Schools and hobby clubs ask us for a walking robot that pupils can build and program themselves.
We want to sell them a six-legged walker kit with three servo joints in each leg and its own servo controller.

1. Volume: 800 kits a year.
2. Every joint uses the servo that we stock: case 40.5 x 20 mm, reaching 27 mm below the ears; ear holes on 49.5 x 10 mm; 25-tooth shaft of 5.9 mm, 10.5 mm off the case's middle; 180 degrees. At 6 V it stalls at 1.47 N m and 2.5 A, and holds 0.5 N m at 0.9 A for lasting work.
3. The controller has 32 servo channels and a USB socket, so that clubs can add arms and grippers.
4. Ready to walk, it weighs 2.6 kg at most. It walks with 300 g on its back, with no servo above its lasting torque.
5. It walks at 60 mm/s or more in a lane 450 mm wide, with 45 mm clear under the body.
6. Each leg swings at least 100 degrees fore and aft when its neighbours are out of the way.
7. One charge gives 15 minutes of walking. Charging needs no dismantling, and one switch stops all motors.
8. A shorted servo lead is cut off before it burns. A tug on a lead doesn't reach its plug.
9. Pupils will drag it: a foot takes 9 N sideways without lasting damage.
10. No rigid part is larger than 200 x 180 mm, to fit our carton.
11. Use is indoors, on dry, level floors.
12. Parts and labour should stay under 300 dollars a kit.
13. We are a sheet-metal shop with lathes and a small board line. There is money for one press tool and none for moulds. Assembly is by hand tools.

# The design

**Twenty-six newtons on three feet**

The servo is given, so its lasting 0.5 N m rules the whole machine. I allow 2.34 kg for the robot. An early budget said 2.08 kg, but eighteen servos alone weigh over 1 kg and the screws add up, so I size for the higher figure. With the payload that is 2.64 kg, or 25.9 N.

A six-legged walker stands on alternate tripods: two corner feet on one side and the middle foot on the other. The lone middle foot carries most, so its lift servo is the critical one.

**Hips pushed out in the middle**

The simplest body is a rectangle with three hips in a straight row on each side, all 40 mm from the centreline. The middle foot then carries 45% of the weight, 11.6 N. At 52 mm outboard of the lift axis that is 0.60 N m. The leg's own weight takes off about 0.07, which leaves 0.53: too much.

I move the middle hips out to 65 mm and keep the corner hips at 40 mm across and 75 mm fore and aft. The middle share falls to 40%, 10.4 N, and the lift torque to 0.54 - 0.07 = 0.47 N m. The plate becomes six lobes of 12.5 mm radius joined by hollow bays, 155 x 175 mm overall, and it fits the carton.

**Feet under the knees**

A wide sprawl looks stable, but a foot 80 mm outboard of the lift axis asks 10.4 x 0.080 = 0.83 N m before the leg's weight is taken off. So the toes walk 80 mm from the yaw axis, about 50 mm from the lift axis. With an 85 mm femur and a shin of 121 mm from knee axis to toe, the knee stands 71 mm out and the toe lies some 22 mm inside it.

The deck walks 115 mm high. Its lowest points, the yaw axles, are 62 mm below the deck. The stride is 44 mm, covered in two beats of 0.3 s.

**One bracket for two servos**

The yaw servo could sit in the body and turn the leg from there. Each hip would then need an opening for a case 20 mm wide, and a 25 mm lobe leaves only 2.5 mm of plate on either side of it. Instead the yaw horn is screwed to the upper plate, and the servo's case turns with the leg. The yaw and lift servos sit in identical brackets, bolted back to back at 90 degrees, which sets the axes 29.6 mm apart.

That makes 9,600 brackets a year, more than any other sheet piece, so the press tool goes to them. They are pierced and folded from 2 mm aluminium 6061-T4 in a progressive die, then aged to T6. In 5052-H32 they would stay bent after a hard drag on a sprawled leg.

The yaw joint feels 10.4 N at 83 mm, 0.86 N m of tilting. I don't leave that to a servo shaft. A 3 x 8 x 4 mm flanged bearing in the lower plate, some 50 mm below the horn, turns it into about 17 N at each end. The bearing slides in its seat, so the horn alone sets the hip's height: 0.9 mm is free above the lower plate and 0.7 mm below it.

Lift and knee have no second bearing. The femur lies 20.6 mm beside the tibia, so the standing load bends those shafts by at most 10.4 x 0.0206 = 0.21 N m. A sideways drag of 9 N is harder on them: with a middle leg sprawled, the foot is some 138 mm from the lift axis, and 9 x 0.138 = 1.2 N m. Leaving out twelve bearings and their supports serves the price.

**Legs and plates from one sheet**

Plates, femurs and tibias are laser cut from 3 mm 5052-H32, tumbled and anodised. The laser needs no tool, and the flat leg pieces are turned over for the other side. The knee servo rides on the tibia, which leaves the femur a plain plate with a horn at each end.

All eighteen horns are one piece, turned from 6061-T6 and broached for the spline. Their 3 mm flange and the 3 mm plate take up an M3 x 6 screw exactly.

Four pillars of 5 mm hexagon brass hold the plates 50 mm apart. The hip between them takes 49.1 mm.

**A 16 A rail in a small body**

Eighteen working servos draw 18 x 0.9 = 16 A at 6 V. Stalled, they would ask 45 A. A 20 A regulator with a current limit lets them weaken instead. Its output enters the board by a 30 A connector underneath, because the board's screw terminal bears only 10 A. The terminal feeds the logic from the switched pack, so a sag of the servo rail doesn't reset it.

Each of the 32 channels has a resettable fuse that holds 1.5 A and trips by 3 A.

The pack is three lithium cells of 1500 mAh. At 5 A walking it lasts 1.5 / 5 h = 18 minutes, about 17 with a reserve. It lies between the plates in a folded tray, whose rear wall keeps the rear hips off the soft cells. Its current passes a 20 A fuse and a rocker switch in the deck. The charging connector is at the tail of the deck.

**Leads that can be tugged**

All servo leads rise through a 56 mm opening under the board, which stands on 13 mm nylon spacers. Four screw-mount ties, rated 80 N, share the board's screws and grip the leads under the deck. A pull ends there. From servo to tie each lead hangs in a loop that covers its joints' range. Leads are ordered to length.

**Building and mending it**

Each leg is built aside without its yaw servo, which would cover the axle screw. The leg is stood on the lower plate, its bearing goes in from below, and the yaw servo follows. Pillars, regulator, fuse and pack go into the open frame. The deck comes on with its board, and each hip is drawn up by its horn's four screws. Plugs and switch come last.

To change the pack, undo the strap and two nuts, lift the tray and draw it out aft with the rear legs square.

**Check against the brief**

- Volume: the tooling suits 800 kits a year.
- One press tool, no moulds: met; only the bracket has a die, and no piece of ours is moulded.
- Hand tools: met; the kit closes with screws, nuts, ties and plugs, once our shop has soldered the board and pressed in the tray's studs.
- Stock servo at all eighteen joints: met.
- 32 channels and USB: planned on the board; 14 channels are spare. Their pins, the channel fuses and the USB socket aren't drawn here.
- Mass: met, 2.34 kg by estimate against 2.6 kg.
- Payload within lasting torque: to be tested. Lift works out at 0.47 N m with the payload centred, a margin of only 6%, which 0.4 N of outward friction at the toe would use up. If it does, the toes must walk closer than 80 mm, and the knee be worked out again. The knee is estimated at 0.41 N m, as friction at the toe works on a lever of about 120 mm.
- Speed: 22 mm in 0.3 s is 73 mm/s; to be tested on the floor.
- Lane: met, about 400 mm of the 450 at the outermost shins.
- Clearance: met, 115 - 62 = 53 mm, where 45 is asked.
- Leg swing: met; rear 120, middle 124 and front 136 degrees, all over 100.
- Walking time: 17 minutes by estimate; to be tested.
- Charging in place and one stop switch: met; the charger plugs into the pack's lead at the tail, and the switch cuts the pack from all eighteen servos.
- Shorted lead: the fuse is chosen to cut it off within a second; to be tested.
- Tugged lead: held by the ties; to be tested.
- 9 N sideways: to be tested. With the leg sprawled, each of the bracket's two tabs takes 9 x 138 / 2 = 621 N mm at its inner ear hole, where the section modulus is (8.5 - 4.3) x 2² / 6 = 2.8 mm³. That makes 222 MPa, and 5052-H32 yields at about 160. With the feet under the knees it is about 120 MPa. There is no room behind the servos for thicker sheet, so the brackets are 2 mm 6061, folded as T4 and then aged to T6. Its yield of about 240 MPa leaves only 8%, which an uneven share between the two tabs would use up. A pull test of bracket and servo shafts comes before the die is ordered; if a tab stays bent, the tabs must be wider than 8.5 mm.
- Carton: met, 175 x 155 mm within 200 x 180.
- Indoor use: met; nothing is sealed.
- Price: not costed; parts and labour must be summed against the 300 dollars before release. The single bracket, the flat legs and the missing second bearings serve it.

Some weak spots stay open. A wide sprawl with payload asks an estimated 0.95 N m, even with five feet down, and is for moments only. Left standing so, a servo could grow hot enough to burn a pupil's fingers, so the controller lays the robot down by itself once a middle toe has stood over 85 mm from its yaw axis, or a corner toe over 100 mm, for 10 s in all since the last rest, whatever the pupils' program asks, and rests the servos for 20 s. That firmware isn't in the model yet. Short steps in a sprawl add up too. On three feet those reaches ask 10.4 x 0.055 - 0.07 = 0.50 and 7.8 x 0.070 - 0.07 = 0.48 N m. At 0.95 N m a servo draws about 1.64 A, or 9.9 W. Over the 30 s that averages 3.3 W, under the 5.4 W of lasting work. A heating test has to confirm both times before release. There are no brakes, so the robot sinks when switched off; the buyer has yet to say whether that suits a class. The toes have no rubber, and need caps if they slip in the speed test. The tightest knee lead has 6 mm to spare, so errors in its length and tie mark must together stay below that. The ear nuts must be held with flat-nose pliers.

design.py (build123d, millimetres) builds the pieces and their assembly, and ends with product, the parts list, where each made piece names the folder of its shop programs. Its other words: bodies: what moves as one, the first standing still; joins: how the copies of a body hold; joints: a tree, each at 0 in the pose drawn; flexible: thin and springy; cables: drawn only; order: each copy with the way it comes from, and how far; show: about six seconds of the product at work; carries: the load of its use; yearly: how many are made in a year; spec: the ratings, loads, sizes and flows of such a product; drives: what moves each axis; tools: tool points with their payload; balances: it walks, flies, swims or balances. Part 1 of 2:

FILE: design.py
"""Six-legged walker kit: aluminium sheet frame, eighteen standard servos and a 32-channel controller."""

import math

from build123d import *


YEARLY = 800
PLATE_T = 3
M3_HOLE, M4_HOLE = 3.2, 4.3
ON_FLOOR = (Align.CENTER, Align.CENTER, Align.MIN)
HANGING = (Align.CENTER, Align.CENTER, Align.MAX)
BEHIND_FACE = (Align.CENTER, Align.MAX, Align.CENTER)

# Standard servo (MG996R size); origin on the shaft, under the ears, +x along the case
CASE_L, CASE_W, CASE_R = 40.5, 20, 1.2
CASE_BELOW, CASE_ABOVE = 27, 9.5
SHAFT_OFFSET = 10.5
LID_BEVEL, SEAMS, SEAM_W = 2, (-21, -5), 0.3
EAR_L, EAR_W, EAR_T, EAR_SLOT, EAR_HOLE, EAR_RIB = 54.5, 19, 2.5, 2.6, 4.5, 1.4
EAR_PITCH = (49.5, 10)
CASE_SCREW_PITCH, CASE_SCREW_SEAT, CASE_SCREW_L = (36, 15.6), 1.8, 20
TOWER_D, TOWER_TOP, COLLAR_D, COLLAR_TOP = 19, 11, 13, 12.2
IDLER_AT, IDLER_D = 10, 11
GROMMET_Z, GROMMET = -23, (2, 6.5, 3.6)
JOURNAL_D, JOURNAL_FOOT, SHAFT_TOP, SHAFT_THREAD = 6, 4, 16.1, 6
SPLINE_TEETH, SPLINE_D, SPLINE_ROOT, SPLINE_PLAY, SPLINE_CHAMFER = 25, 5.9, 5.4, 0.05, 0.3  # 25T servo spline

# Horn; origin in the face that carries the plate
HORN_D, HORN_T, HUB_D, HORN_H, HORN_WEB, HORN_CHAMFER = 20, 3, 9, 5, 1.5, 0.3  # hub and web
HORN_PCD, HORN_ACCESS, HUB_FILLET = 14, 7, 0.5
SOCKET_LEAD, UNDERCUT_D, UNDERCUT_W = 0.5, 6.4, 0.7  # lead-in, and the groove that the broach runs out in
HORN_FACE = SHAFT_TOP + HORN_WEB

# Hip bracket; origin in the middle between the tabs, in their outer face
BRACKET_T, BRACKET_BEND, BRACKET_CORNER = 2, 2, 2
BRACKET_L, BRACKET_H, BRACKET_BACK, BRACKET_FRONT = 58, 31.5, 14.8, 11.5
SERVO_OPENING, FLANGE_L, FLANGE_PITCH = 41, 41, 7
CREST_L, CREST_H = 36, 5
MATE_DROP, MATE_SQUARE, MATE_HOLE = 16.5, 12, 8
END_HOLE = (24.5, 22)

# Body plates; origin in the middle of the upper face
MIDDLE_HIP, CORNER_HIP, LOBE_R = (65, 0), (40, 75), 12.5
SIDE_BAY_R, END_BAY_R = 36, 37
PILLAR_AT, PILLAR_L, PILLAR_AF, PILLAR_THREAD = (25, 48), 50, 5, 8
PILLAR_DRILLED, PILLAR_CHAMFER = 10, 0.3
CABLE_OPENING = 56
END_ROW_Y, END_ROW_PITCH, KEEL_HOLE_Y = 57, 7, 38
ACCESSORY_HOLES = [(38, 0), (38, 25), (33, 38.5), (28, 18)]
BOARD_SLOT_END = 29
WINDOW, WINDOW_Y = (19.2, 12.9), 56  # for a 19 x 13 rocker switch
BEARING_BORE, BEARING_D, BEARING_W, BEARING_RIM_D, BEARING_RIM = 3, 8, 4, 9.5, 0.9  # F693ZZ
BEARING_RACE, BEARING_SEAT = 4.8, 8.03  # the outer ring slides in its seat
AXLE_L, THIN_NUT_H = 12, 1.5

# Femur; origin on the lift axis
FEMUR_L, FEMUR_R, FEMUR_WAIST_R = 85, 12.5, 66

# Tibia; origin on the knee axis, +x outward, +y up the servo case
FINGER_W, FINGER_END, NOTCH_DEPTH = 9.5, -7, 12
TOE, TOE_R = (27, -118), 5
SHIN_CENTRE, CALF_CENTRE = (-140, -56), (-90, -77)
SHOULDER_R, THROAT_R, NOTCH_R, CLAW_WINDOW_R = 9, 31, 1.5, 1
CLAW_WINDOW = [(20.6, 3.5), (19.6, -8), (16.3, -15.8), (26, -27), (32.6, -43), (29.3, -19)]
CLAW_HOLE, CLAW_HOLES = 3, [(19.5, 10.5), (33.5, -45.5), (32.5, -98), (30, -108), (27.3, -118)]

# Controller; origin in the middle of its underside
BOARD, BOARD_T, BOARD_R, BOARD_HOLES = (43.5, 63.5), 1.6, 3, (35.5, 55)
SPACER_D, SPACER_L, SPACER_CHAMFER = 7, 13, 0.3
PITCH, PIN, PIN_HOLE, PIN_UP, PIN_DOWN, HEADER_H = 2.54, 0.64, 1, 6, 3, 2.5  # 0.1 inch pin header
HEADER_X, CHANNELS, PLUGGED = 17.2, 16, 9
PLUG_H, WIRE_D, CONTACT_GRIP = 14, 1.3, 0.04
TERMINAL_AT, TERMINAL_PITCH, TERMINAL, TERMINAL_HOLE, TERMINAL_MOUTH, TERMINAL_SEAM = (5.5, 27.5), 5, (15, 7.6, 10), 1.3, 3.5, 0.4
XT60, XT60_NOSE, XT60_PITCH, XT60_HOLE = (15.5, 16, 8.3), (13.8, 7.7, 6.8), 7.2, 2.7  # XT60 plug with its wire cover
INLET_Y, INLET_MOUTH, INLET_BACK, INLET_BEVEL = 20.2, 16.35, 1.85, 4  # XT60PW-M under the board, measured from its pins
INLET_LEGS, INLET_SLOT = (13.5, 6), (1.7, 0.6)  # its two solder legs: apart, and ahead of the pins

# Supply; sizes are across, along and up the body
PACK_SIZE, PACK_Y, PACK_R = (35, 72, 27), 21.5, 2  # three pouch cells with their protection board and wrap
PAD_T, PACK_PLAY = 1, 0.5  # the pad lines the tray's floor and walls; play at each end of the pack
TRAY_T, TRAY_BEND, TRAY_H, TRAY_CORNER = 2, 2, 33, 3
STUD_D, STUD_L, STUD_PITCH, STUD_HOLE = 3, 10, 50, 3.4  # flush clinch studs in the tray's floor, and their holes in the lower plate
REGULATOR_SIZE, REGULATOR_Y, REGULATOR_SCREWS, REGULATOR_THREAD = (45, 22, 15), -31, 36, 5
REGULATOR_FINS, REGULATOR_GAP, REGULATOR_LEADS = 6, (2, 3), (8, 6)  # between the fins: width, depth; leads: pitch, height
FUSE_BASE, FUSE_CAP, FUSE_LEADS, FUSE_AT, FUSE_R = (12, 16, 22), (10, 14, 18), 10, (-25.5, -4), 2
XT30, XT30_NOSE, XT30_PITCH, XT30_WAIST, XT30_MOUTH_Y = (10.2, 12, 5.2), (8.6, 5, 3.8), 5, 0.3, 60  # each half with its wire cover
STRAP_W, STRAP_T, STRAP_SLOT = 12, 1, (17, 3)
TIE_W, TIE_T, TIE_HEAD = 2.5, 1, (4.5, 4.5, 3.5)
TIE_EYE, TIE_EYE_T, TIE_REACH, TIE_TURN, TIE_PLAY = 6.5, 1.5, 9, 45, 0.1  # screw-mount ties: eye, from the screw to the leads, angle on the deck
TIED_LEADS = {-1: 6, 1: 3}  # on each side, the front tie takes the front and the middle leg's leads, and the rear tie the rear leg's
SWITCH_TABS, SWITCH_DEPTH = 7, 17.1
PACK_WIRE_D, RAIL_WIRE_D = 2, 2.4  # 16 and 14 AWG in PTFE

# What follows from the stacks between the plates
EAR_DROP = PLATE_T + HORN_FACE
CASE_SCREW_END = CASE_SCREW_SEAT - CASE_BELOW + CASE_SCREW_L + 1
COXA = 2 * BRACKET_BACK
LOWER_TOP = -PLATE_T - PILLAR_L
PACK_TOP = TRAY_T + PAD_T + PACK_SIZE[2]
TRAY_L = PACK_SIZE[1] + 2 * (PACK_PLAY + PAD_T + TRAY_T)
# The horn alone sets a hip's height. Its bearing floats: 0.9 is free over the lower plate and 0.7 under it, against 0.55 of summed tolerances.
BEARING_FOOT = -EAR_DROP - BRACKET_H - THIN_NUT_H - BEARING_W
BELLY = EAR_DROP + BRACKET_H - BRACKET_T + AXLE_L  # from the deck down to the tips of the axles

# Stance: body height, nose-down pitch and roll; for each leg its side, row, heading, tibia lean and foot height
BODY_HEIGHT, BODY_PITCH, BODY_ROLL = 74, 2.9, 0.4
STANCE = {
    "left front": (-1, -1, -51.5, 36, 0),
    "left middle": (-1, 0, -2.5, 25.5, 0),
    "left rear": (-1, 1, 51, 15.5, 0),
    "right front": (1, -1, -19, 31, 12.5),
    "right middle": (1, 0, -5, 19.5, 0),
    "right rear": (1, 1, 33, 23.5, 0),
}

# Travel: lift and knee have the servo's 180 degrees; yaw runs until the leg nears the body or the next hip
YAW_TRAVEL = {-1: (-138, -2), 0: (-66, 58), 1: (-30, 90)}
YAW_ASIDE = (45, 85)  # middle leg, corner leg
LIFT_TRAVEL, KNEE_TRAVEL = (-90, 90), (-165, 15)

# Tripod gait, with the deck level: its height, toes from their hips, corner legs from square, stride, step height, toe over the floor, seconds a beat.
GAIT_HEIGHT, GAIT_REACH, GAIT_SPREAD, GAIT_STRIDE, GAIT_STEP, GAIT_SKIM, GAIT_BEAT = 115, 80, 45, 44, 15, 0.5, 0.3
RISING_REACH = 105  # toes from their hips as it pushes up from its belly on all six


def toward(a, b, distance):
    """The point at that distance from a, in the direction of b."""
    return Vector(a) + (Vector(b) - Vector(a)).normalized() * distance


def corners(x, y):
    return [(i * x, j * y) for i in (-1, 1) for j in (-1, 1)]


def hip_at(side, row):
    x, y = CORNER_HIP if row else MIDDLE_HIP
    return Vector(side * x, row * y)


LOBES = [hip_at(*place) for place in ((1, -1), (1, 0), (1, 1), (-1, 1), (-1, 0), (-1, -1))]
LOBE_PLACES = [Location(p, math.degrees(math.atan2(p.Y, p.X))) for p in LOBES]
EAR_HOLES = [(SHAFT_OFFSET + x, y) for x, y in corners(EAR_PITCH[0] / 2, EAR_PITCH[1] / 2)]
CASE_SCREWS = [(SHAFT_OFFSET + x, y) for x, y in corners(CASE_SCREW_PITCH[0] / 2, CASE_SCREW_PITCH[1] / 2)]
HORN_HOLES = [(HORN_PCD / 2 * x, HORN_PCD / 2 * y) for x, y in ((1, 0), (0, 1), (-1, 0), (0, -1))]
BOARD_SCREWS = corners(BOARD_HOLES[0] / 2, BOARD_HOLES[1] / 2)
CHANNEL_Y = [(k - (CHANNELS - 1) / 2) * PITCH for k in range(CHANNELS)]
PLUG_Y = CHANNEL_Y[-PLUGGED:]
HEADER_Y = sum(PLUG_Y) / PLUGGED
STUDS = [(0, end * STUD_PITCH / 2) for end in (-1, 1)]


def plate_outline():
    """Six lobes joined by hollow bays."""
    bays = []
    for a, b in zip(LOBES, LOBES[1:] + LOBES[:1]):
        radius = END_BAY_R if a.Y == b.Y else SIDE_BAY_R
        rise = math.sqrt((radius + LOBE_R) ** 2 - ((b - a).length / 2) ** 2)
        bays.append(((a + b) / 2 + (b - a).normalized().rotate(Axis.Z, -90) * rise, radius))
    with BuildSketch() as outline:
        with BuildLine():
            for k, lobe in enumerate(LOBES):
                bay, radius = bays[k]
                leave = toward(lobe, bay, LOBE_R)
                ThreePointArc(toward(lobe, bays[k - 1][0], LOBE_R), toward(lobe, lobe * 2, LOBE_R), leave)
                RadiusArc(leave, toward(LOBES[(k + 1) % 6], bay, LOBE_R), radius)
        make_face()
    return outline.sketch


def horn_pattern():
    """Four screws into a horn, round the way to its centre screw."""
    with BuildSketch() as pattern:
        Circle(HORN_ACCESS / 2)
        with Locations(*HORN_HOLES):
            Circle(M3_HOLE / 2)
    return pattern.sketch


def band(half, thickness):
    """A strap drawn tight round an outline, which is given by its right half."""
    outline = half + [(-x, y) for x, y in reversed(half)]
    with BuildSketch() as loop:
        Polygon(*outline, align=None)
        offset(amount=thickness)
        Polygon(*outline, align=None, mode=Mode.SUBTRACT)
    return loop.sketch


def trough(length, high, thickness, radius):
    """The section of a U, standing on the x axis; radius is that of its outside."""
    with BuildSketch() as section:
        RectangleRounded(length, 2 * high, radius, align=(Align.CENTER, Align.MIN))
        offset(amount=-thickness, mode=Mode.SUBTRACT)
        Rectangle(length, high, align=(Align.CENTER, Align.MIN), mode=Mode.INTERSECT)
    return section.sketch


def spline_points(play=0.0):
    radii = ((SPLINE_D + play) / 2, (SPLINE_ROOT + play) / 2)
    step = math.pi / SPLINE_TEETH
    return [(radii[k % 2] * math.cos(k * step), radii[k % 2] * math.sin(k * step)) for k in range(2 * SPLINE_TEETH)]


def make_upper_plate():
    outline, pattern = plate_outline(), horn_pattern()
    with BuildPart() as plate:
        with BuildSketch():
            add(outline)
            with Locations(*LOBE_PLACES):
                add(pattern, mode=Mode.SUBTRACT)
            Circle(CABLE_OPENING / 2, mode=Mode.SUBTRACT)
            with Locations(*corners(*PILLAR_AT), *sorted({p for hole in ACCESSORY_HOLES for p in corners(*hole)})):
                Circle(M3_HOLE / 2, mode=Mode.SUBTRACT)
            with Locations((0, END_ROW_Y)), GridLocations(END_ROW_PITCH, 0, 3, 1):
                Circle(M3_HOLE / 2, mode=Mode.SUBTRACT)
            with Locations(*corners((BOARD_HOLES[0] / 2 + BOARD_SLOT_END) / 2, BOARD_HOLES[1] / 2)):
                SlotCenterToCenter(BOARD_SLOT_END - BOARD_HOLES[0] / 2, M3_HOLE, mode=Mode.SUBTRACT)
            with Locations((0, -WINDOW_Y)):
                RectangleRounded(*WINDOW, 0.5, mode=Mode.SUBTRACT)
        extrude(amount=-PLATE_T)
    return plate.part


def make_lower_plate(seat=BEARING_SEAT):
    outline = plate_outline()
    with BuildPart() as plate:
        with BuildSketch():
            add(outline)
            with Locations(*LOBES):
                Circle(seat / 2, mode=Mode.SUBTRACT)
            with Locations(*corners(*PILLAR_AT), (0, -KEEL_HOLE_Y)):
                Circle(M3_HOLE / 2, mode=Mode.SUBTRACT)
            with Locations((0, -END_ROW_Y)), GridLocations(END_ROW_PITCH, 0, 3, 1):
                Circle(M3_HOLE / 2, mode=Mode.SUBTRACT)
            with Locations((0, PACK_Y)), GridLocations(PACK_SIZE[0] + STRAP_T, 0, 2, 1):  # battery strap
                SlotOverall(*STRAP_SLOT, rotation=90, mode=Mode.SUBTRACT)
            with Locations((0, PACK_Y)), Locations(*STUDS):  # pack tray
                Circle(STUD_HOLE / 2, mode=Mode.SUBTRACT)
            with Locations(FUSE_AT), GridLocations(FUSE_BASE[0] + TIE_T, 0, 2, 1):  # fuse holder's tie
                Circle(M3_HOLE / 2, mode=Mode.SUBTRACT)
            with Locations((0, REGULATOR_Y)), GridLocations(REGULATOR_SCREWS, 0, 2, 1):  # regulator
                Circle(M3_HOLE / 2, mode=Mode.SUBTRACT)
        extrude(amount=-PLATE_T)
    return plate.part


def make_femur():
    pattern = horn_pattern()
    lift, knee = Vector(0, 0), Vector(FEMUR_L, 0)
    waist = Vector(FEMUR_L / 2, math.sqrt((FEMUR_WAIST_R + FEMUR_R) ** 2 - (FEMUR_L / 2) ** 2))
    with BuildPart() as femur:
        with BuildSketch():
            with BuildLine():
                Line((0, -FEMUR_R), (FEMUR_L, -FEMUR_R))
                ThreePointArc((FEMUR_L, -FEMUR_R), (FEMUR_L + FEMUR_R, 0), toward(knee, waist, FEMUR_R))
                RadiusArc(toward(knee, waist, FEMUR_R), toward(lift, waist, FEMUR_R), FEMUR_WAIST_R)
                ThreePointArc(toward(lift, waist, FEMUR_R), (-FEMUR_R, 0), (0, -FEMUR_R))
            make_face()
            with Locations(lift, knee):
                add(pattern, mode=Mode.SUBTRACT)
        extrude(amount=PLATE_T / 2, both=True)
    return femur.part


def make_tibia():
    notch_top, notch_foot = SHAFT_OFFSET + SERVO_OPENING / 2, SHAFT_OFFSET - SERVO_OPENING / 2
    top, foot = notch_top + FINGER_W, notch_foot - FINGER_W
    shin_r, calf_r = math.dist(SHIN_CENTRE, TOE) + TOE_R, math.dist(CALF_CENTRE, TOE) - TOE_R
    shoulder = Vector(SHIN_CENTRE[0] + math.sqrt(shin_r**2 - (top - SHIN_CENTRE[1]) ** 2), top)
    throat = Vector(CALF_CENTRE[0] + math.sqrt(calf_r**2 - (foot - CALF_CENTRE[1]) ** 2), foot)
    toe_out, toe_in = toward(SHIN_CENTRE, TOE, shin_r), toward(CALF_CENTRE, TOE, calf_r)
    with BuildPart() as tibia:
        with BuildSketch():
            with BuildLine():
                Line((FINGER_END, top), shoulder)
                RadiusArc(shoulder, toe_out, shin_r)
                ThreePointArc(toe_out, (TOE[0], TOE[1] - TOE_R), toe_in)
                RadiusArc(toe_in, throat, -calf_r)
                Line(throat, (FINGER_END, foot))
                SagittaArc((FINGER_END, foot), (FINGER_END, notch_foot), FINGER_W / 2)
                Polyline((FINGER_END, notch_foot), (NOTCH_DEPTH, notch_foot), (NOTCH_DEPTH, notch_top), (FINGER_END, notch_top))
                SagittaArc((FINGER_END, notch_top), (FINGER_END, top), FINGER_W / 2)
            make_face()
        extrude(amount=PLATE_T / 2, both=True)
        with BuildSketch():
            with BuildLine():
                for k in (0, 2, 4):
                    ThreePointArc(CLAW_WINDOW[k], CLAW_WINDOW[k + 1], CLAW_WINDOW[(k + 2) % 6])
            make_face()
        extrude(amount=PLATE_T, both=True, mode=Mode.SUBTRACT)
        for corner, radius in ((shoulder, SHOULDER_R), (throat, THROAT_R), ((NOTCH_DEPTH, notch_foot), NOTCH_R), ((NOTCH_DEPTH, notch_top), NOTCH_R), *[(p, CLAW_WINDOW_R) for p in CLAW_WINDOW[::2]]):
            fillet(tibia.edges().filter_by(Axis.Z).sort_by_distance(corner)[0], radius)
        with Locations(*[(y, x) for x, y in EAR_HOLES]):
            Hole(M4_HOLE / 2)
        with Locations(*CLAW_HOLES):
            Hole(CLAW_HOLE / 2)
    return tibia.part


FLANGE_HOLES = [((k - 2.5) * FLANGE_PITCH, 0) for k in range(6)] + corners(SHAFT_OFFSET, FLANGE_PITCH)
TAB_HOLES = corners(EAR_PITCH[0] / 2, EAR_PITCH[1] / 2)
MATE_CENTRES = [(way * SHAFT_OFFSET, -MATE_DROP) for way in (-1, 1)]
WEB_HOLES = [(x + i, z + j) for x, z in MATE_CENTRES for i, j in corners(MATE_SQUARE / 2, MATE_SQUARE / 2)] + [(way * END_HOLE[0], -END_HOLE[1]) for way in (-1, 1)]
BEND_OUT = BRACKET_BEND + BRACKET_T
TAB_W = (BRACKET_L - SERVO_OPENING) / 2
RELIEF_DEPTH = BEND_OUT + 2.5


def make_hip_bracket():
    leg = BRACKET_BACK + BRACKET_FRONT - BEND_OUT
    leg_middle, bend_y = BRACKET_FRONT - leg / 2, BEND_OUT - BRACKET_BACK
    tab_x = (SERVO_OPENING + TAB_W) / 2
    with BuildPart() as bracket:
        with BuildSketch(Plane.XZ.offset(BRACKET_BACK)) as web:
            with Locations((0, -BRACKET_H / 2)):
                Rectangle(BRACKET_L, BRACKET_H - 2 * BEND_OUT)
            fillet(web.vertices().group_by(Axis.Y)[0], BRACKET_CORNER)
            with Locations((0, (CREST_H - BEND_OUT) / 2)):
                Rectangle(CREST_L, CREST_H + BEND_OUT)
            fillet(web.vertices().group_by(Axis.Y)[-1], CREST_H)
            with Locations(*[(way * (SERVO_OPENING + CREST_L) / 4, -BEND_OUT) for way in (-1, 1)]):
                SlotOverall(2 * (RELIEF_DEPTH - BEND_OUT), (SERVO_OPENING - CREST_L) / 2, rotation=90, mode=Mode.SUBTRACT)
            with Locations(*MATE_CENTRES):
                Circle(MATE_HOLE / 2, mode=Mode.SUBTRACT)
            with Locations(*WEB_HOLES):
                Circle(M3_HOLE / 2, mode=Mode.SUBTRACT)
        extrude(amount=-BRACKET_T)
        for x, width, z, up in ((0, FLANGE_L, -BRACKET_H, -1), (-tab_x, TAB_W, 0, 1), (tab_x, TAB_W, 0, 1)):
            with BuildSketch(Plane.YZ.offset(x)):
                with Locations((bend_y, z - up * BEND_OUT)):
                    Circle(BEND_OUT)
                    Circle(BRACKET_BEND, mode=Mode.SUBTRACT)
                    Rectangle(BEND_OUT, BEND_OUT, align=(Align.MAX, Align.MIN if up > 0 else Align.MAX), mode=Mode.INTERSECT)
            extrude(amount=width / 2, both=True)
            with BuildSketch(Plane.XY.offset(z)) as arm:
                with Locations((x, leg_middle)):
                    Rectangle(width, leg)
                fillet(arm.vertices().group_by(Axis.Y)[-1], BRACKET_CORNER)
                with Locations(*(TAB_HOLES if up > 0 else FLANGE_HOLES)):
                    Circle((M4_HOLE if up > 0 else M3_HOLE) / 2, mode=Mode.SUBTRACT)
            extrude(amount=-up * BRACKET_T)
    return bracket.part


def make_pack_tray():
    """A floor and two end walls, as wide as the pack. A rear hip that overruns its range by 4 degrees stops on the rear wall, 4 from the pack."""
    section = trough(TRAY_L, TRAY_H, TRAY_T, TRAY_BEND + TRAY_T)
    with BuildPart() as tray:
        with BuildSketch(Plane.YZ):
            add(section)
        extrude(amount=PACK_SIZE[0] / 2, both=True)
        fillet(tray.edges().filter_by(Axis.Y).group_by(Axis.Z)[-1], TRAY_CORNER)
        with Locations(*STUDS):
            Hole(STUD_D / 2)
    return tray.part


def make_horn():
    c, bore = HORN_CHAMFER, (SPLINE_ROOT + SPLINE_PLAY) / 2
    with BuildPart() as horn:
        with BuildSketch(Plane.XZ) as section:
            Polygon((M3_HOLE / 2, 0), (M3_HOLE / 2, -HORN_WEB), (UNDERCUT_D / 2, -HORN_WEB), (UNDERCUT_D / 2, -HORN_WEB - UNDERCUT_W), (bore, -HORN_WEB - UNDERCUT_W),
                    (bore, SOCKET_LEAD - HORN_H), (bore + SOCKET_LEAD, -HORN_H), (HUB_D / 2 - c, -HORN_H), (HUB_D / 2, c - HORN_H),
                    (HUB_D / 2, -HORN_T), (HORN_D / 2 - c, -HORN_T), (HORN_D / 2, c - HORN_T), (HORN_D / 2, -c), (HORN_D / 2 - c, 0), align=None)
            fillet(section.vertices().sort_by_distance((HUB_D / 2, -HORN_T))[0], HUB_FILLET)
        revolve(axis=Axis.Z)
        with BuildSketch(Plane.XY.offset(-HORN_H)):
            Polygon(*spline_points(SPLINE_PLAY), align=None)
        extrude(amount=HORN_H - HORN_WEB - UNDERCUT_W, mode=Mode.SUBTRACT)
        with Locations(*HORN_HOLES):
            Hole(3 / 2)
    return horn.part


def make_pillar():
    c = PILLAR_CHAMFER
    with BuildPart() as pillar:
        with BuildSketch():
            RegularPolygon(PILLAR_AF / 2, 6, major_radius=False)
        extrude(amount=PILLAR_L)
        for end in (Plane((0, 0, PILLAR_L), (1, 0, 0), (0, -1, 0)), Plane((0, 0, 0), (1, 0, 0), (0, 1, 0))):
            with BuildSketch(end):
                Polygon((0, 0), (0, -PILLAR_DRILLED - 0.75), (1.25, -PILLAR_DRILLED), (1.25, -PILLAR_THREAD), (1.5, -PILLAR_THREAD), (1.5, -c / 2), (1.5 + c / 2, 0), align=None)
                Polygon((PILLAR_AF / 2 - 0.1, 0), (PILLAR_AF / 2 + 0.9, -1), (PILLAR_AF / 2 + 0.9, 0), align=None)
            revolve(axis=Axis.Z, mode=Mode.SUBTRACT)
    return pillar.part


def make_board_spacer():
    with BuildPart() as spacer:
        Cylinder(SPACER_D / 2, SPACER_L, align=ON_FLOOR)
        chamfer(spacer.edges().filter_by(GeomType.CIRCLE), SPACER_CHAMFER)
        Hole(M3_HOLE / 2)
    return spacer.part


def make_controller():
    with BuildPart() as board:
        with BuildSketch():
            RectangleRounded(*BOARD, BOARD_R)
            with Locations(*BOARD_SCREWS):
                Circle(M3_HOLE / 2, mode=Mode.SUBTRACT)
            with Locations((-HEADER_X, HEADER_Y), (HEADER_X, HEADER_Y)), GridLocations(PITCH, PITCH, 3, PLUGGED):
                Circle(PIN_HOLE / 2, mode=Mode.SUBTRACT)
            with Locations(TERMINAL_AT), GridLocations(TERMINAL_PITCH, 0, 3, 1):
                Circle(TERMINAL_HOLE / 2, mode=Mode.SUBTRACT)
            with Locations((0, INLET_Y)), GridLocations(XT60_PITCH, 0, 2, 1):
                Circle(XT60_HOLE / 2, mode=Mode.SUBTRACT)
            with Locations((0, INLET_Y - INLET_LEGS[1])), GridLocations(INLET_LEGS[0], 0, 2, 1):
                SlotOverall(*INLET_SLOT, rotation=90, mode=Mode.SUBTRACT)
        extrude(amount=BOARD_T)
    return board.part


def make_servo_case():
    end = SHAFT_OFFSET - CASE_L / 2
    with BuildPart() as case:
        with BuildSketch(Plane.XY.offset(-CASE_BELOW)):
            with Locations((SHAFT_OFFSET, 0)):
                RectangleRounded(CASE_L, CASE_W, CASE_R)
        extrude(amount=CASE_BELOW + CASE_ABOVE)
        chamfer(case.edges().group_by(Axis.Z)[-1], 0.6)
        with BuildSketch(Plane.YZ.offset(SHAFT_OFFSET)):
            with Locations(*[(way * CASE_W / 2, -CASE_BELOW) for way in (-1, 1)]):
                RegularPolygon(LID_BEVEL, 4)
        extrude(amount=CASE_L, both=True, mode=Mode.SUBTRACT)
        for z in SEAMS:
            with BuildSketch(Plane.XY.offset(z)):
                with Locations((SHAFT_OFFSET, 0)):
                    Rectangle(CASE_L + 2, CASE_W + 2)
                    RectangleRounded(CASE_L - SEAM_W, CASE_W - SEAM_W, CASE_R, mode=Mode.SUBTRACT)
            extrude(amount=SEAM_W, mode=Mode.SUBTRACT)
        with BuildSketch():
            with Locations((SHAFT_OFFSET, 0)):
                RectangleRounded(EAR_L, EAR_W, 1.5)
            with Locations(*EAR_HOLES):
                Circle(EAR_HOLE / 2, mode=Mode.SUBTRACT)
            with Locations((SHAFT_OFFSET, 0)), GridLocations(EAR_L, EAR_PITCH[1], 2, 2):
                Rectangle(EAR_L - EAR_PITCH[0], EAR_SLOT, mode=Mode.SUBTRACT)
        extrude(amount=EAR_T)
        with BuildSketch(Plane.XZ):
            with Locations((SHAFT_OFFSET, EAR_T)):
                Trapezoid(EAR_L - 1, 2, 17, align=(Align.CENTER, Align.MIN))
        extrude(amount=EAR_RIB / 2, both=True)
        with BuildSketch(Plane.XY.offset(CASE_ABOVE - 1)):
            with Locations((0.5, 0)):
                Circle(TOWER_D / 2 - 0.3)
            with Locations((IDLER_AT, 0)):
                Circle(IDLER_D / 2)
        extrude(amount=TOWER_TOP - CASE_ABOVE + 1)
        Cylinder(COLLAR_D / 2, COLLAR_TOP, align=ON_FLOOR)
        with Locations((0, 0, JOURNAL_FOOT)):
            Cylinder(JOURNAL_D / 2 + 0.03, COLLAR_TOP, align=ON_FLOOR, mode=Mode.SUBTRACT)
        with Locations((0, 0, JOURNAL_FOOT - 0.05)):
            Cylinder(TOWER_D / 2 - 1.4, 3.1, align=ON_FLOOR, mode=Mode.SUBTRACT)
        with BuildSketch(Plane.XY.offset(-CASE_BELOW)):
            with Locations((SHAFT_OFFSET, 0)), GridLocations(CASE_L, CASE_W, 2, 2):
                RectangleRounded(CASE_L - CASE_SCREW_PITCH[0] + 4.4, CASE_W - CASE_SCREW_PITCH[1] + 4.4, 2.2)
        extrude(amount=CASE_SCREW_SEAT, mode=Mode.SUBTRACT)
        with Locations(*[(x, y, CASE_SCREW_SEAT - CASE_BELOW) for x, y in CASE_SCREWS]):
            Cylinder(1, CASE_SCREW_END + CASE_BELOW - CASE_SCREW_SEAT, align=ON_FLOOR, mode=Mode.SUBTRACT)
        with BuildSketch(Plane.YZ.offset(end)):
            with Locations((0, GROMMET_Z)):
                RectangleRounded(*GROMMET[1:], 1.2)
        extrude(amount=-GROMMET[0], taper=8)
    return case.part


def make_servo_output():
    """The output gear's disc, its journal and the splined end."""
    with BuildPart() as output:
        with Locations((0, 0, JOURNAL_FOOT)):
            Cylinder(TOWER_D / 2 - 1.7, 3, align=ON_FLOOR)
            Cylinder(JOURNAL_D / 2, COLLAR_TOP - JOURNAL_FOOT, align=ON_FLOOR)
        with BuildSketch(Plane.XY.offset(COLLAR_TOP)):
            Polygon(*spline_points(), align=None)
        extrude(amount=SHAFT_TOP - COLLAR_TOP)
        with BuildSketch(Plane.XZ):
            with Locations((SPLINE_D / 2 - SPLINE_CHAMFER, SHAFT_TOP)):
                Polygon((0, 0), (1, -1), (1, 0), align=None)
        revolve(axis=Axis.Z, mode=Mode.SUBTRACT)
        with Locations((0, 0, SHAFT_TOP)):
            Hole(3 / 2, SHAFT_THREAD)
    return output.part


PAN_HEADS = {2: (4, 1.6), 3: (5.6, 2.4), 4: (8, 3.1)}


def make_screw(d, length):
    """ISO 7045 pan head with its cross recess."""
    head, high = PAN_HEADS[d]
    with BuildPart() as screw:
        with BuildSketch(Plane.XZ):
            with BuildLine():
                Polyline((0.29 * head, high), (0, high), (0, -length), (0.38 * d, -length), (d / 2, 0.12 * d - length), (d / 2, 0), (head / 2, 0), (head / 2, 0.4 * high))
                TangentArc((head / 2, 0.4 * high), (0.29 * head, high), tangent=(0, 1))
            make_face()
        revolve(axis=Axis.Z)
        for plane in (Plane.XZ, Plane.YZ):
            with BuildSketch(plane):
                Polygon((-0.27 * head, high), (-0.1 * head, 0.35 * high), (0.1 * head, 0.35 * high), (0.27 * head, high), align=None)
            extrude(amount=0.06 * head, both=True, mode=Mode.SUBTRACT)
    return screw.part


def make_axle_screw():
    # ISO 7380 M3 x 12: its low head lies 0.85 under the yaw servo's lid
    with BuildPart() as screw:
        with BuildSketch(Plane.XZ):
            with BuildLine():
                Polyline((1.3, 1.65), (0, 1.65), (0, -AXLE_L), (1.15, -AXLE_L), (1.5, 0.35 - AXLE_L), (1.5, 0), (2.85, 0), (2.85, 0.25))
                RadiusArc((2.85, 0.25), (1.3, 1.65), -3)
            make_face()
        revolve(axis=Axis.Z)
        with BuildSketch(Plane.XY.offset(1.65)):
            RegularPolygon(1, 6, major_radius=False)
        extrude(amount=-1.1, mode=Mode.SUBTRACT)
    return screw.part


def make_nut(d, flats, high):
    with BuildPart() as nut:
        with BuildSketch(Plane.XZ):
            Polygon((d / 2, 0), (flats / 2, 0), (0.6 * flats, 0.07 * flats), (0.6 * flats, high - 0.07 * flats), (flats / 2, high), (d / 2, high), align=None)
        revolve(axis=Axis.Z)
        with BuildSketch():
            RegularPolygon(flats / 2, 6, major_radius=False)
        extrude(amount=high, mode=Mode.INTERSECT)
    return nut.part


def make_lock_nut():
    """ISO 10511 M3, with the collar that holds its nylon ring."""
    hexagon = make_nut(3, 5.5, 2.4)
    with BuildPart() as nut:
        add(hexagon)
        with Locations((0, 0, 2.4)):
            Cone(2.6, 2.2, 1.6, align=ON_FLOOR)
        Hole(3 / 2)
    return nut.part


def make_stud():
    """Its head lies flush in the sheet, and is drawn as part of the shank"""
    with BuildPart() as stud:
        Cylinder(STUD_D / 2, STUD_L, align=ON_FLOOR)
        chamfer(stud.edges().sort_by(Axis.Z)[-1], 0.35)
    return stud.part


def make_ring(bore, outside, high):
    with BuildPart() as ring:
        Cylinder(outside / 2, high, align=ON_FLOOR)
        Hole(bore / 2)
    return ring.part


def make_bearing_outer():
    with BuildPart() as ring:
        Cylinder(BEARING_D / 2, BEARING_W, align=ON_FLOOR)
        Cylinder(BEARING_RIM_D / 2, BEARING_RIM, align=ON_FLOOR)
        Hole(BEARING_RACE / 2 + 0.03)
        with Locations((0, 0, 0), (0, 0, BEARING_W)):
            Cylinder(BEARING_D / 2 - 0.55, 0.6, mode=Mode.SUBTRACT)
    return ring.part


def make_servo_header():
    # The plugged end of a 3 x 16 header; its seven spare channels are placed with the board's parts
    with BuildPart() as header:
        Box(3 * PITCH, PLUGGED * PITCH, HEADER_H, align=ON_FLOOR)
        with Locations((0, 0, -PIN_DOWN)), GridLocations(PITCH, PITCH, 3, PLUGGED):
            Box(PIN, PIN, PIN_DOWN + HEADER_H + PIN_UP, align=ON_FLOOR)
    return header.part


def make_servo_plug():
    with BuildPart() as plug:
        Box(3 * PITCH + 0.2, PITCH - 0.08, PLUG_H, align=ON_FLOOR)
        chamfer(plug.edges().filter_by(Axis.Z).group_by(Axis.Y)[0], 0.5)
        with GridLocations(PITCH, 0, 3, 1):
            Box(PIN - CONTACT_GRIP, PIN, PIN_UP + 0.5, align=ON_FLOOR, mode=Mode.SUBTRACT)
    return plug.part


def make_terminal_block():
    wide, deep, high = TERMINAL
    with BuildPart() as block:
        with BuildSketch(Plane.YZ):
            Polygon((-deep / 2, 0), (deep / 2, 0), (deep / 2, 0.65 * high), (deep / 2 - 1.3, high), (1 - deep / 2, high), (-deep / 2, 0.65 * high), align=None)
        extrude(amount=wide / 2, both=True)
        with GridLocations(TERMINAL_PITCH, 0, 3, 1):
            Cylinder(0.5, 3.5, align=HANGING)
            with Locations((0, 0, high)):
                Cylinder(1.8, 1.5, align=HANGING, mode=Mode.SUBTRACT)
                Box(0.7, 3, 2.2, align=HANGING, mode=Mode.SUBTRACT)
            with Locations((0, deep / 2, TERMINAL_MOUTH)):
                Box(3.2, 4, 3.4, mode=Mode.SUBTRACT)
        with Locations((0, 0, high)), GridLocations(TERMINAL_PITCH, 0, 2, 1):
            Box(TERMINAL_SEAM, deep, 0.35 * high, align=HANGING, mode=Mode.SUBTRACT)
    return block.part


def make_rail_socket():
    """It hangs under the board with its mouth forward; origin in the board's underside, between its pins."""
    wide, _, high = XT60
    with BuildPart() as socket:
        with BuildSketch() as plan:
            with Locations((0, (INLET_BACK - INLET_MOUTH) / 2)):
                Rectangle(wide, INLET_MOUTH + INLET_BACK)
            chamfer(plan.vertices().group_by(Axis.Y)[-1], INLET_BEVEL)
        extrude(amount=-high)
        with Locations((0, XT60_NOSE[1] - INLET_MOUTH, -high / 2)):
            Box(XT60_NOSE[0] - CONTACT_GRIP, *XT60_NOSE[1:], align=BEHIND_FACE, mode=Mode.SUBTRACT)
        with BuildSketch():
            with GridLocations(XT60_PITCH, 0, 2, 1):
                Circle(XT60_HOLE / 2 - 0.1)
            with Locations((0, -INLET_LEGS[1])), GridLocations(INLET_LEGS[0], 0, 2, 1):
                Rectangle(0.4, 1.2)
        extrude(amount=BOARD_T + 1)
    return socket.part


def make_rail_plug():
    """The regulator's half of the XT60, with ribs to pull it by; origin in the middle of its shoulder."""
    with BuildPart() as plug:
        Box(*XT60, align=BEHIND_FACE)
        with Locations((0, -XT60[1] / 4, 0)), GridLocations(XT60[0], 2, 2, 3):
            Box(0.6, 1, XT60[2], mode=Mode.SUBTRACT)
        with Locations((0, XT60_NOSE[1], 0)):
            Box(*XT60_NOSE, align=BEHIND_FACE)
    return plug.part


def make_battery():
    with BuildPart() as pack:
        Box(*PACK_SIZE, align=ON_FLOOR)
        fillet(pack.edges(), PACK_R)
    return pack.part


def make_battery_pad():
    section = trough(TRAY_L - 2 * TRAY_T, PACK_TOP - TRAY_T, PAD_T, TRAY_BEND)
    with BuildPart() as pad:
        with BuildSketch(Plane.YZ):
            add(section)
        extrude(amount=PACK_SIZE[0] / 2, both=True)
    return pad.part


def make_regulator():
    """A finned aluminium case with two tapped holes in its base; the input leads leave one end and the output leads the other."""
    wide, deep, high = REGULATOR_SIZE
    with BuildPart() as regulator:
        Box(*REGULATOR_SIZE, align=ON_FLOOR)
        with Locations((0, 0, high)), GridLocations(0, (deep + REGULATOR_GAP[0]) / REGULATOR_FINS, 1, REGULATOR_FINS - 1):
            Box(wide, *REGULATOR_GAP, align=HANGING, mode=Mode.SUBTRACT)
        with GridLocations(REGULATOR_SCREWS, 0, 2, 1):
            Cylinder(3 / 2, REGULATOR_THREAD, align=ON_FLOOR, mode=Mode.SUBTRACT)
    return regulator.part


def make_battery_plug():
    """The harness's half of the XT30; origin in the middle of its mouth."""
    with BuildPart() as plug:
        Box(*XT30, align=BEHIND_FACE)
        Box(XT30_NOSE[0] - CONTACT_GRIP, *XT30_NOSE[1:], align=BEHIND_FACE, mode=Mode.SUBTRACT)
        with Locations((0, END_ROW_Y - XT30_MOUTH_Y, XT30[2] / 2)):
            Box(XT30[0], TIE_W + 0.5, XT30_WAIST, align=HANGING, mode=Mode.SUBTRACT)
    return plug.part


def make_battery_socket():
    """The pack's half of the XT30, with ribs to pull it by; origin in the middle of its shoulder."""
    with BuildPart() as socket:
        with Locations((0, XT30[1] / 2, 0)):
            Box(*XT30)
            with GridLocations(XT30[0], 2, 2, 4):
                Box(0.6, 1, XT30[2], mode=Mode.SUBTRACT)
        Box(*XT30_NOSE, align=BEHIND_FACE)
    return socket.part


def make_fuse_holder():
    """It stands on edge, with its leads forward and the cap over the fuse aft; origin under the middle of its base."""
    with BuildPart() as holder:
        Box(*FUSE_BASE, align=ON_FLOOR)
        with Locations((0, (FUSE_BASE[1] + FUSE_CAP[1]) / 2, FUSE_BASE[2] / 2)):
            Box(*FUSE_CAP)
        fillet(holder.edges().filter_by(Axis.Y), FUSE_R)
    return holder.part


def make_battery_strap():
    half = [(PACK_SIZE[0] / 2, -PLATE_T), (PACK_SIZE[0] / 2, PACK_TOP - PACK_R / 2), (PACK_SIZE[0] / 2 - PACK_R / 2, PACK_TOP)]
    with BuildPart() as strap:
        with BuildSketch(Plane.XZ):
            add(band(half, STRAP_T))
        extrude(amount=STRAP_W / 2, both=True)
    return strap.part


def make_tie(half):
    """A cable tie through two holes of a plate, with its head underneath; origin in the plate's upper face."""
    with BuildPart() as tie:
        with BuildSketch(Plane.XZ):
            add(band(half, TIE_T))
        extrude(amount=TIE_W / 2, both=True)
        with Locations((half[0][0] + 2 * TIE_T, 0, -PLATE_T)):
            Box(*TIE_HEAD, align=HANGING)
    return tie.part


def make_plug_tie():
    """Round the plug's waist and through the outer two of the deck's three tail holes."""
    inside = END_ROW_PITCH - TIE_T + 0.1
    return make_tie([(inside, -PLATE_T), (inside, 0), (XT30[0] / 2, XT30[2] - XT30_WAIST)])


def make_holder_tie():
    """Round the base of the fuse holder and through the lower plate."""
    half, high = FUSE_BASE[0] / 2, FUSE_BASE[2]
    return make_tie([(half, -PLATE_T), (half, high - FUSE_R / 2), (half - FUSE_R / 2, high)])


def make_lead_tie(leads):
    """A tie with an eye, drawn tight round so many flat leads on edge; origin on its screw, in the deck's underside."""
    wide, high = leads * WIRE_D + TIE_PLAY, 3 * WIRE_D + TIE_PLAY
    with BuildPart() as tie:
        with BuildSketch():
            Circle(TIE_EYE / 2)
            Rectangle(TIE_REACH - TIE_T, TIE_W, align=(Align.MIN, Align.CENTER))
            Circle(M3_HOLE / 2, mode=Mode.SUBTRACT)
        extrude(amount=-TIE_EYE_T)
        with Locations((TIE_REACH - TIE_HEAD[0] / 2, 0, 0)):
            Box(*TIE_HEAD, align=HANGING)
        with BuildSketch(Plane.XZ):
            with Locations((TIE_REACH + wide / 2, -TIE_T - high / 2)):
                RectangleRounded(wide + 2 * TIE_T, high + 2 * TIE_T, TIE_T + WIRE_D / 2)
                RectangleRounded(wide, high, WIRE_D / 2, mode=Mode.SUBTRACT)
        extrude(amount=TIE_W / 2, both=True)
    return tie.part


def make_main_switch():
    with BuildPart() as switch:
        Box(21, 15, 2, align=ON_FLOOR)
        Box(19, 12.7, 11, align=HANGING)
        with GridLocations(SWITCH_TABS, 0, 2, 1):
            Box(0.8, 4.8, SWITCH_DEPTH, align=HANGING)
        with BuildSketch(Plane.XZ):
            Polygon((9, -PLATE_T - 0.05), (9, -9), (9.5, -9), (10.1, -PLATE_T - 0.05), align=None)
            mirror(about=Plane.YZ)
        extrude(amount=3, both=True)
        with Locations((0, 0, -5.5)), GridLocations(15.8, 0, 2, 1):
            Box(1.4, 12.7, 9, mode=Mode.SUBTRACT)
        with BuildSketch(Plane.XZ):
            Polygon((-8.3, 2), (8.3, 2), (8.3, 5.1), (0, 3.1), (-8.3, 3.1), align=None)
        extrude(amount=5, both=True)
    return switch.part


BODY = Pos(0, 0, BODY_HEIGHT) * Rot(BODY_PITCH, BODY_ROLL, 0)
LOWER = BODY * Pos(0, 0, LOWER_TOP)
DECK = BODY * Pos(0, 0, SPACER_L + BOARD_T)
OVER = Rot(180, 0, 0)


def at(frame, x=0, y=0, z=0):
    return tuple((frame * Pos(x, y, z)).position)


def way(frame, x=0, y=0, z=0):
    return tuple(Vector(at(frame, x, y, z)) - frame.position)


def bisection(error, low, high):
    for _ in range(30):
        middle = (low + high) / 2
        low, high = (middle, high) if error(middle) < 0 else (low, middle)
    return middle


class Leg:
    """The frames of one leg. Servo frames have z along the shaft and x along the case."""

    def __init__(self, name, side, row, heading, lean, foot_height):
        self.name, self.side, self.row, self.heading, self.lean = name, side, row, heading, lean
        self.lobe = BODY * LOBE_PLACES[LOBES.index(hip_at(side, row))]
        self.hip = BODY * Location(hip_at(side, row), side * heading)
        self.yaw = self.hip * Pos(0, 0, -EAR_DROP) * Rot(0, 0, 90)
        self.lift = self.hip * Plane((side * COXA, MATE_DROP, -EAR_DROP - MATE_DROP), (0, 0, 1), (0, 1, 0)).location
        self.rise = bisection(lambda rise: self.bend(rise) - foot_height, -60, 90)
        self.fold = lean - self.rise - 90

    def bend(self, rise):
        """Sets the femur so many degrees above level, and gives the height of the toe."""
        self.femur = self.lift * Rot(0, 0, self.side * (90 - rise))
        self.femur_end = self.femur * Pos(FEMUR_L, 0, 0)
        self.knee = self.femur_end * Rot(0, 0, self.side * (rise - 90 - self.lean))
        self.tibia = self.knee * Plane((0, 0, -PLATE_T / 2), (0, self.side, 0), (0, 0, -self.side)).location
        tilt = abs(way(self.tibia, z=1)[2])
        return at(self.tibia, *TOE)[2] - TOE_R * math.sqrt(1 - tilt**2) - tilt * PLATE_T / 2


LEGS = [Leg(name, *stance) for name, stance in STANCE.items()]

# Three of each a leg, in the order yaw, lift, knee
SERVOS = [frame for leg in LEGS for frame in (leg.yaw, leg.lift, leg.knee)]
SHAFTS = [frame for leg in LEGS for frame in (leg.lobe * Pos(0, 0, -EAR_DROP), leg.femur, leg.femur_end)]
# Two a leg: yaw, lift
HIP_SERVOS = [(frame, leg.side) for leg in LEGS for frame in (leg.yaw, leg.lift)]
MATE_SCREWS = [leg.yaw * Pos(i, -leg.side * BRACKET_BACK, j - MATE_DROP) * Rot(-90 * leg.side, 0, 0) for leg in LEGS for i, j in corners(MATE_SQUARE / 2, MATE_SQUARE / 2)]
BEARINGS = [leg.hip * Pos(0, 0, BEARING_FOOT) for leg in LEGS]

PILLARS = [LOWER * Pos(x, y, 0) for x, y in corners(*PILLAR_AT)]
PLUGS = [DECK * Pos(side * HEADER_X, y, HEADER_H) for side in (-1, 1) for y in PLUG_Y]
LEAD_TIES = {(side, end): BODY * Location((side * BOARD_HOLES[0] / 2, end * BOARD_HOLES[1] / 2, -PLATE_T), -end * (90 - side * (90 - TIE_TURN))) for side, end in corners(1, 1)}
TRAY = LOWER * Pos(0, PACK_Y, 0)
PACK = TRAY * Pos(0, 0, TRAY_T + PAD_T)
INLET = BODY * Pos(0, INLET_Y, SPACER_L)
RAIL_PLUG = INLET * Pos(0, -INLET_MOUTH, -XT60[2] / 2)
PACK_PLUG = BODY * Pos(0, XT30_MOUTH_Y, XT30[2] / 2)
REGULATOR = LOWER * Pos(0, REGULATOR_Y, 0)
FUSE = LOWER * Pos(*FUSE_AT, 0)
SWITCH = BODY * Pos(0, -WINDOW_Y, 0)

if __name__ == "__main__":
    bracket, femur, tibia, horn = make_hip_bracket(), make_femur(), make_tibia(), make_horn()
    pillar, spacer, header, plug = make_pillar(), make_board_spacer(), make_servo_header(), make_servo_plug()
    case, output, case_screw = make_servo_case(), make_servo_output(), make_screw(2, CASE_SCREW_L)
    m3x6, m3x8, m3x25 = (make_screw(3, length) for length in (6, 8, 25))
    m4x8, m4x10, axle = make_screw(4, 8), make_screw(4, 10), make_axle_screw()
    lock_nut, m3_thin_nut, m4_nut = make_lock_nut(), make_nut(3, 5.5, THIN_NUT_H), make_nut(4, 7, 3.2)
    outer_ring, inner_ring = make_bearing_outer(), make_ring(BEARING_BORE, BEARING_RACE, BEARING_W)
    stud, front_tie, rear_tie = make_stud(), make_lead_tie(TIED_LEADS[-1]), make_lead_tie(TIED_LEADS[1])
    assembly = Compound(children=[
        LOWER * make_lower_plate(),  # Lower plate-1
        BODY * make_upper_plate(),  # Upper plate-1
        *[place * pillar for place in PILLARS],  # Pillar
        *[place * Pos(0, 0, -PLATE_T) * OVER * m3x8 for place in PILLARS],  # Pillar screw
        *[place * Pos(0, 0, PILLAR_L + PLATE_T) * m3x8 for place in PILLARS],  # Pillar screw
        *[servo * Pos(SHAFT_OFFSET, 0, 0) * Rot(0, 0, 90 - 90 * side) * bracket for servo, side in HIP_SERVOS],  # Hip bracket
        *[place * Pos(0, 0, BRACKET_T) * m3x6 for place in MATE_SCREWS],  # Bracket screw
        *[place * Pos(0, 0, -BRACKET_T) * OVER * m3_thin_nut for place in MATE_SCREWS],  # Bracket nut
        *[leg.femur * Pos(0, 0, HORN_FACE + PLATE_T / 2) * Rot(90 + 90 * leg.side, 0, 0) * femur for leg in LEGS],  # Femur
        *[leg.tibia * tibia for leg in LEGS],  # Tibia
        *[servo * case for servo in SERVOS],  # Servo case
        *[shaft * output for shaft in SHAFTS],  # Servo output
        *[servo * Pos(x, y, CASE_SCREW_SEAT - CASE_BELOW) * OVER * case_screw for servo in SERVOS for x, y in CASE_SCREWS],  # Servo case screw
        *[shaft * Pos(0, 0, HORN_FACE) * horn for shaft in SHAFTS],  # Horn
        *[shaft * Pos(0, 0, HORN_FACE) * m3x6 for shaft in SHAFTS],  # Centre screw
        *[shaft * Pos(x, y, HORN_FACE + PLATE_T) * m3x6 for shaft in SHAFTS for x, y in HORN_HOLES],  # Horn screw
        *[servo * Pos(x, y, EAR_T) * m4x8 for servo, _ in HIP_SERVOS for x, y in EAR_HOLES],  # Hip ear screw
        *[leg.knee * Pos(x, y, EAR_T) * m4x10 for leg in LEGS for x, y in EAR_HOLES],  # Knee ear screw
        *[servo * Pos(x, y, -BRACKET_T) * OVER * Rot(0, 0, 30) * m4_nut for servo, _ in HIP_SERVOS for x, y in EAR_HOLES],  # Ear nut
        *[leg.knee * Pos(x, y, -PLATE_T) * OVER * m4_nut for leg in LEGS for x, y in EAR_HOLES],  # Ear nut
        *[place * outer_ring for place in BEARINGS],  # Bearing outer ring
        *[place * inner_ring for place in BEARINGS],  # Bearing inner ring
        *[place * Pos(0, 0, BEARING_W) * m3_thin_nut for place in BEARINGS],  # Axle thin nut
        *[leg.yaw * Pos(0, 0, BRACKET_T - BRACKET_H) * axle for leg in LEGS],  # Axle screw
        *[place * OVER * lock_nut for place in BEARINGS],  # Axle nut
        *[BODY * Pos(x, y, 0) * spacer for x, y in BOARD_SCREWS],  # Board spacer
        BODY * Pos(0, 0, SPACER_L) * make_controller(),  # Controller-1
        *[DECK * Pos(x, y, 0) * m3x25 for x, y in BOARD_SCREWS],  # Board screw
        *[LEAD_TIES[side, -1] * front_tie for side in (-1, 1)],  # Front lead tie
        *[LEAD_TIES[side, 1] * rear_tie for side in (-1, 1)],  # Rear lead tie
        *[BODY * Pos(x, y, -PLATE_T - TIE_EYE_T) * OVER * lock_nut for x, y in BOARD_SCREWS],  # Board nut
        *[DECK * Pos(side * HEADER_X, HEADER_Y, 0) * header for side in (-1, 1)],  # Servo header
        DECK * Pos(*TERMINAL_AT, 0) * make_terminal_block(),  # Terminal block-1
        *[place * plug for place in PLUGS],  # Servo plug
        INLET * make_rail_socket(),  # Rail socket-1
        RAIL_PLUG * make_rail_plug(),  # Rail plug-1
        TRAY * make_pack_tray(),  # Pack tray-1
        *[TRAY * Pos(x, y, TRAY_T) * OVER * stud for x, y in STUDS],  # Tray stud
        *[TRAY * Pos(x, y, -PLATE_T) * OVER * lock_nut for x, y in STUDS],  # Tray nut
        PACK * make_battery(),  # Battery-1
        TRAY * Pos(0, 0, TRAY_T) * make_battery_pad(),  # Battery pad-1
        PACK_PLUG * make_battery_socket(),  # Battery socket-1
        PACK_PLUG * make_battery_plug(),  # Battery plug-1
        BODY * Pos(0, END_ROW_Y, 0) * make_plug_tie(),  # Plug tie-1
        FUSE * make_fuse_holder(),  # Fuse holder-1
        FUSE * make_holder_tie(),  # Holder tie-1
        TRAY * make_battery_strap(),  # Battery strap-1
        REGULATOR * make_regulator(),  # Regulator-1
        *[REGULATOR * Pos(side * REGULATOR_SCREWS / 2, 0, -PLATE_T) * OVER * m3x6 for side in (-1, 1)],  # Regulator screw
        SWITCH * make_main_switch(),  # Main switch-1
    ])


def copies(name, index, each=1):
    """The names of the index-th set of so many copies of a piece."""
    return [f"{name}-{index * each + k + 1}" for k in range(each)]


def servo_case(n):
    return copies("Servo case", n) + copies("Servo case screw", n, 4)


def servo_unit(n):
    """A servo as it is bought, closed by its four screws."""
    return {"group": f"servo {n + 1}", "steps": [{"put": copies("Servo case", n) + copies("Servo output", n)}, put(copies("Servo case screw", n, 4), SERVOS[n], z=-30)]}


def on_shaft(n):
    return copies("Servo output", n) + copies("Horn", n) + copies("Centre screw", n) + copies("Horn screw", n, 4)


def put(names, frame, x=0, y=0, z=0):
    """A step of assembly: the pieces come in from that place in the frame."""
    travel = math.hypot(x, y, z)
    return {"put": names, "from": way(frame, x / travel, y / travel, z / travel), "travel": travel}


def ear_nuts(n, servo):
    """Nuts slide in along the case, under the ears, and are drawn up."""
    names = copies("Ear nut", n, 4)
    return [{"put": pair, "path": [way(servo, z=-6), way(servo, x=end)]} for pair, end in ((names[:2], -10), (names[2:], 10))]


def leg_steps(i, leg):
    """One leg is built aside, all but its yaw servo, which would cover the axle screw."""
    out, yaw, lift, knee = leg.side, 3 * i, 3 * i + 1, 3 * i + 2
    return [
        {"group": f"{leg.name} femur", "steps": [
            {"put": copies("Femur", i)},
            put(copies("Horn", lift) + copies("Horn", knee), leg.femur, z=-10),
            put(copies("Horn screw", lift, 4) + copies("Horn screw", knee, 4), leg.femur, z=10)]},
        {"group": f"{leg.name} tibia", "steps": [
            {"put": copies("Tibia", i)},
            put([f"@servo {knee + 1}"], leg.tibia, x=-30),
            put(copies("Knee ear screw", i, 4), leg.knee, z=15),
            *ear_nuts(12 + i, leg.knee)]},
        {"group": f"{leg.name} leg", "steps": [
            {"put": copies("Hip bracket", 2 * i)},
            # The thin nut, drawn tight on the bare bracket, makes a fixed stud of the axle screw
            put(copies("Axle screw", i), BODY, z=35),
            put(copies("Axle thin nut", i), BODY, z=-12),
            put(copies("Hip bracket", 2 * i + 1), leg.hip, x=20 * out),
            put(copies("Bracket screw", i, 4), leg.hip, x=-30 * out),
            put(copies("Bracket nut", i, 4), leg.hip, x=30 * out),
            put([f"@servo {lift + 1}"], leg.hip, x=30 * out),
            put(copies("Hip ear screw", 2 * i + 1, 4), leg.lift, z=15),
            *ear_nuts(2 * i + 1, leg.lift),
            put([f"@{leg.name} femur"], leg.lift, z=15),
            put(copies("Centre screw", lift), leg.lift, z=12),
            put([f"@{leg.name} tibia"], leg.lift, z=-15),
            put(copies("Centre screw", knee), leg.lift, z=12)]},
        put([f"@{leg.name} leg"], BODY, z=70),
        put(copies("Bearing outer ring", i) + copies("Bearing inner ring", i), BODY, z=-12),
        # The lock nut clamps the inner ring against the thin nut; there is nothing to set
        put(copies("Axle nut", i), BODY, z=-10),
        put([f"@servo {yaw + 1}"], leg.hip, x=-26 * out),
        put(copies("Hip ear screw", 2 * i, 4), BODY, z=25),
        *ear_nuts(2 * i, leg.yaw),
        put(copies("Horn", yaw), BODY, z=10),
        put(copies("Centre screw", yaw), BODY, z=12),
    ]


# Screws without a lock nut go in with medium threadlocker. The ear nuts stand 3 apart and 1 from the case, and are held with flat-nose pliers.
# Every servo is centred at 1.5 ms before its horn goes on; what is left, half a tooth at most, is trimmed in the controller.
YAW_SERVOS = range(0, 18, 3)
order = [
    *[servo_unit(n) for n in range(18)],
    {"put": ["Lower plate-1"]},
    *[step for i in reversed(range(6)) for step in leg_steps(i, LEGS[i])],
    put(copies("Pillar", 0, 4), BODY, z=55),
    put(copies("Pillar screw", 0, 4), BODY, z=-12),
    # The supply goes into the open frame, ready wired and unplugged. The pack is charged where it lies.
    # For a new pack the strap and the two tray nuts are undone, and the tray is lifted off its holes and drawn out aft, with the rear legs square.
    put(["Regulator-1"], BODY, z=55),
    put(copies("Regulator screw", 0, 2), BODY, z=-12),
    put(["Fuse holder-1"], BODY, z=55),
    {"put": ["Holder tie-1"], "in_place": "tied"},
    {"group": "pack", "steps": [
        {"put": ["Pack tray-1"]},
        put(copies("Tray stud", 0, 2), BODY, z=12),
        put(["Battery pad-1"], BODY, z=35),
        put(["Battery-1"], BODY, z=35)]},
    put(["@pack"], BODY, z=65),
    put(copies("Tray nut", 0, 2), BODY, z=-10),
    {"put": ["Battery strap-1"], "in_place": "tied"},
    {"group": "controller", "steps": [
        {"put": ["Controller-1"]},
        put(copies("Servo header", 0, 2) + ["Terminal block-1"], BODY, z=10),
        put(["Rail socket-1"], BODY, z=-10)]},
    {"group": "deck", "steps": [
        {"put": ["Upper plate-1"]},
        put(copies("Board spacer", 0, 4), BODY, z=10),
        put(["@controller"], BODY, z=20),
        put(copies("Board screw", 0, 4), BODY, z=30),
        put(copies("Front lead tie", 0, 2) + copies("Rear lead tie", 0, 2), BODY, z=-12),
        put(copies("Board nut", 0, 4), BODY, z=-10)]},
    # With the deck held over the frame, the plugs are passed up through its opening and the four ties are closed round the leads, each at its mark.
    # The deck lands on the pillars alone. Then each hip in turn is lined up under it and drawn up by its horn's four screws.
    put(["@deck"], BODY, z=90),
    put(copies("Pillar screw", 1, 4), BODY, z=15),
    *[put(copies("Horn screw", n, 4), BODY, z=10) for n in YAW_SERVOS],
    # The regulator's plug slides in over the deck, under the pins of the board's front header, and is lifted to its socket
    {"put": ["Rail plug-1"], "path": [way(BODY, y=-9), way(BODY, z=-3), way(BODY, y=-25)]},
    # The switch's wires are drawn up through the window and pushed on its tabs before it is snapped in
    put(["Main switch-1"], BODY, z=20),
    put(["Battery plug-1"], BODY, z=10),
    {"put": ["Plug tie-1"], "in_place": "tied"},
    *[put([name], BODY, z=15) for name in copies("Servo plug", 0, 18)],
    put(["Battery socket-1"], BODY, y=10),
]

SERVO = "digital metal-gear standard servo, 6 to 7.4 V, 15 kgf cm, 180 degrees, 25T spline"
STALL, HOLD, SPEED = 1.47, 0.5, 300  # at 6 V: N m stalled (2.5 A), N m lasting (0.9 A), degrees a second
bodies, joints, drives = {"body": ["Lower plate-1", "Upper plate-1"]}, [], []
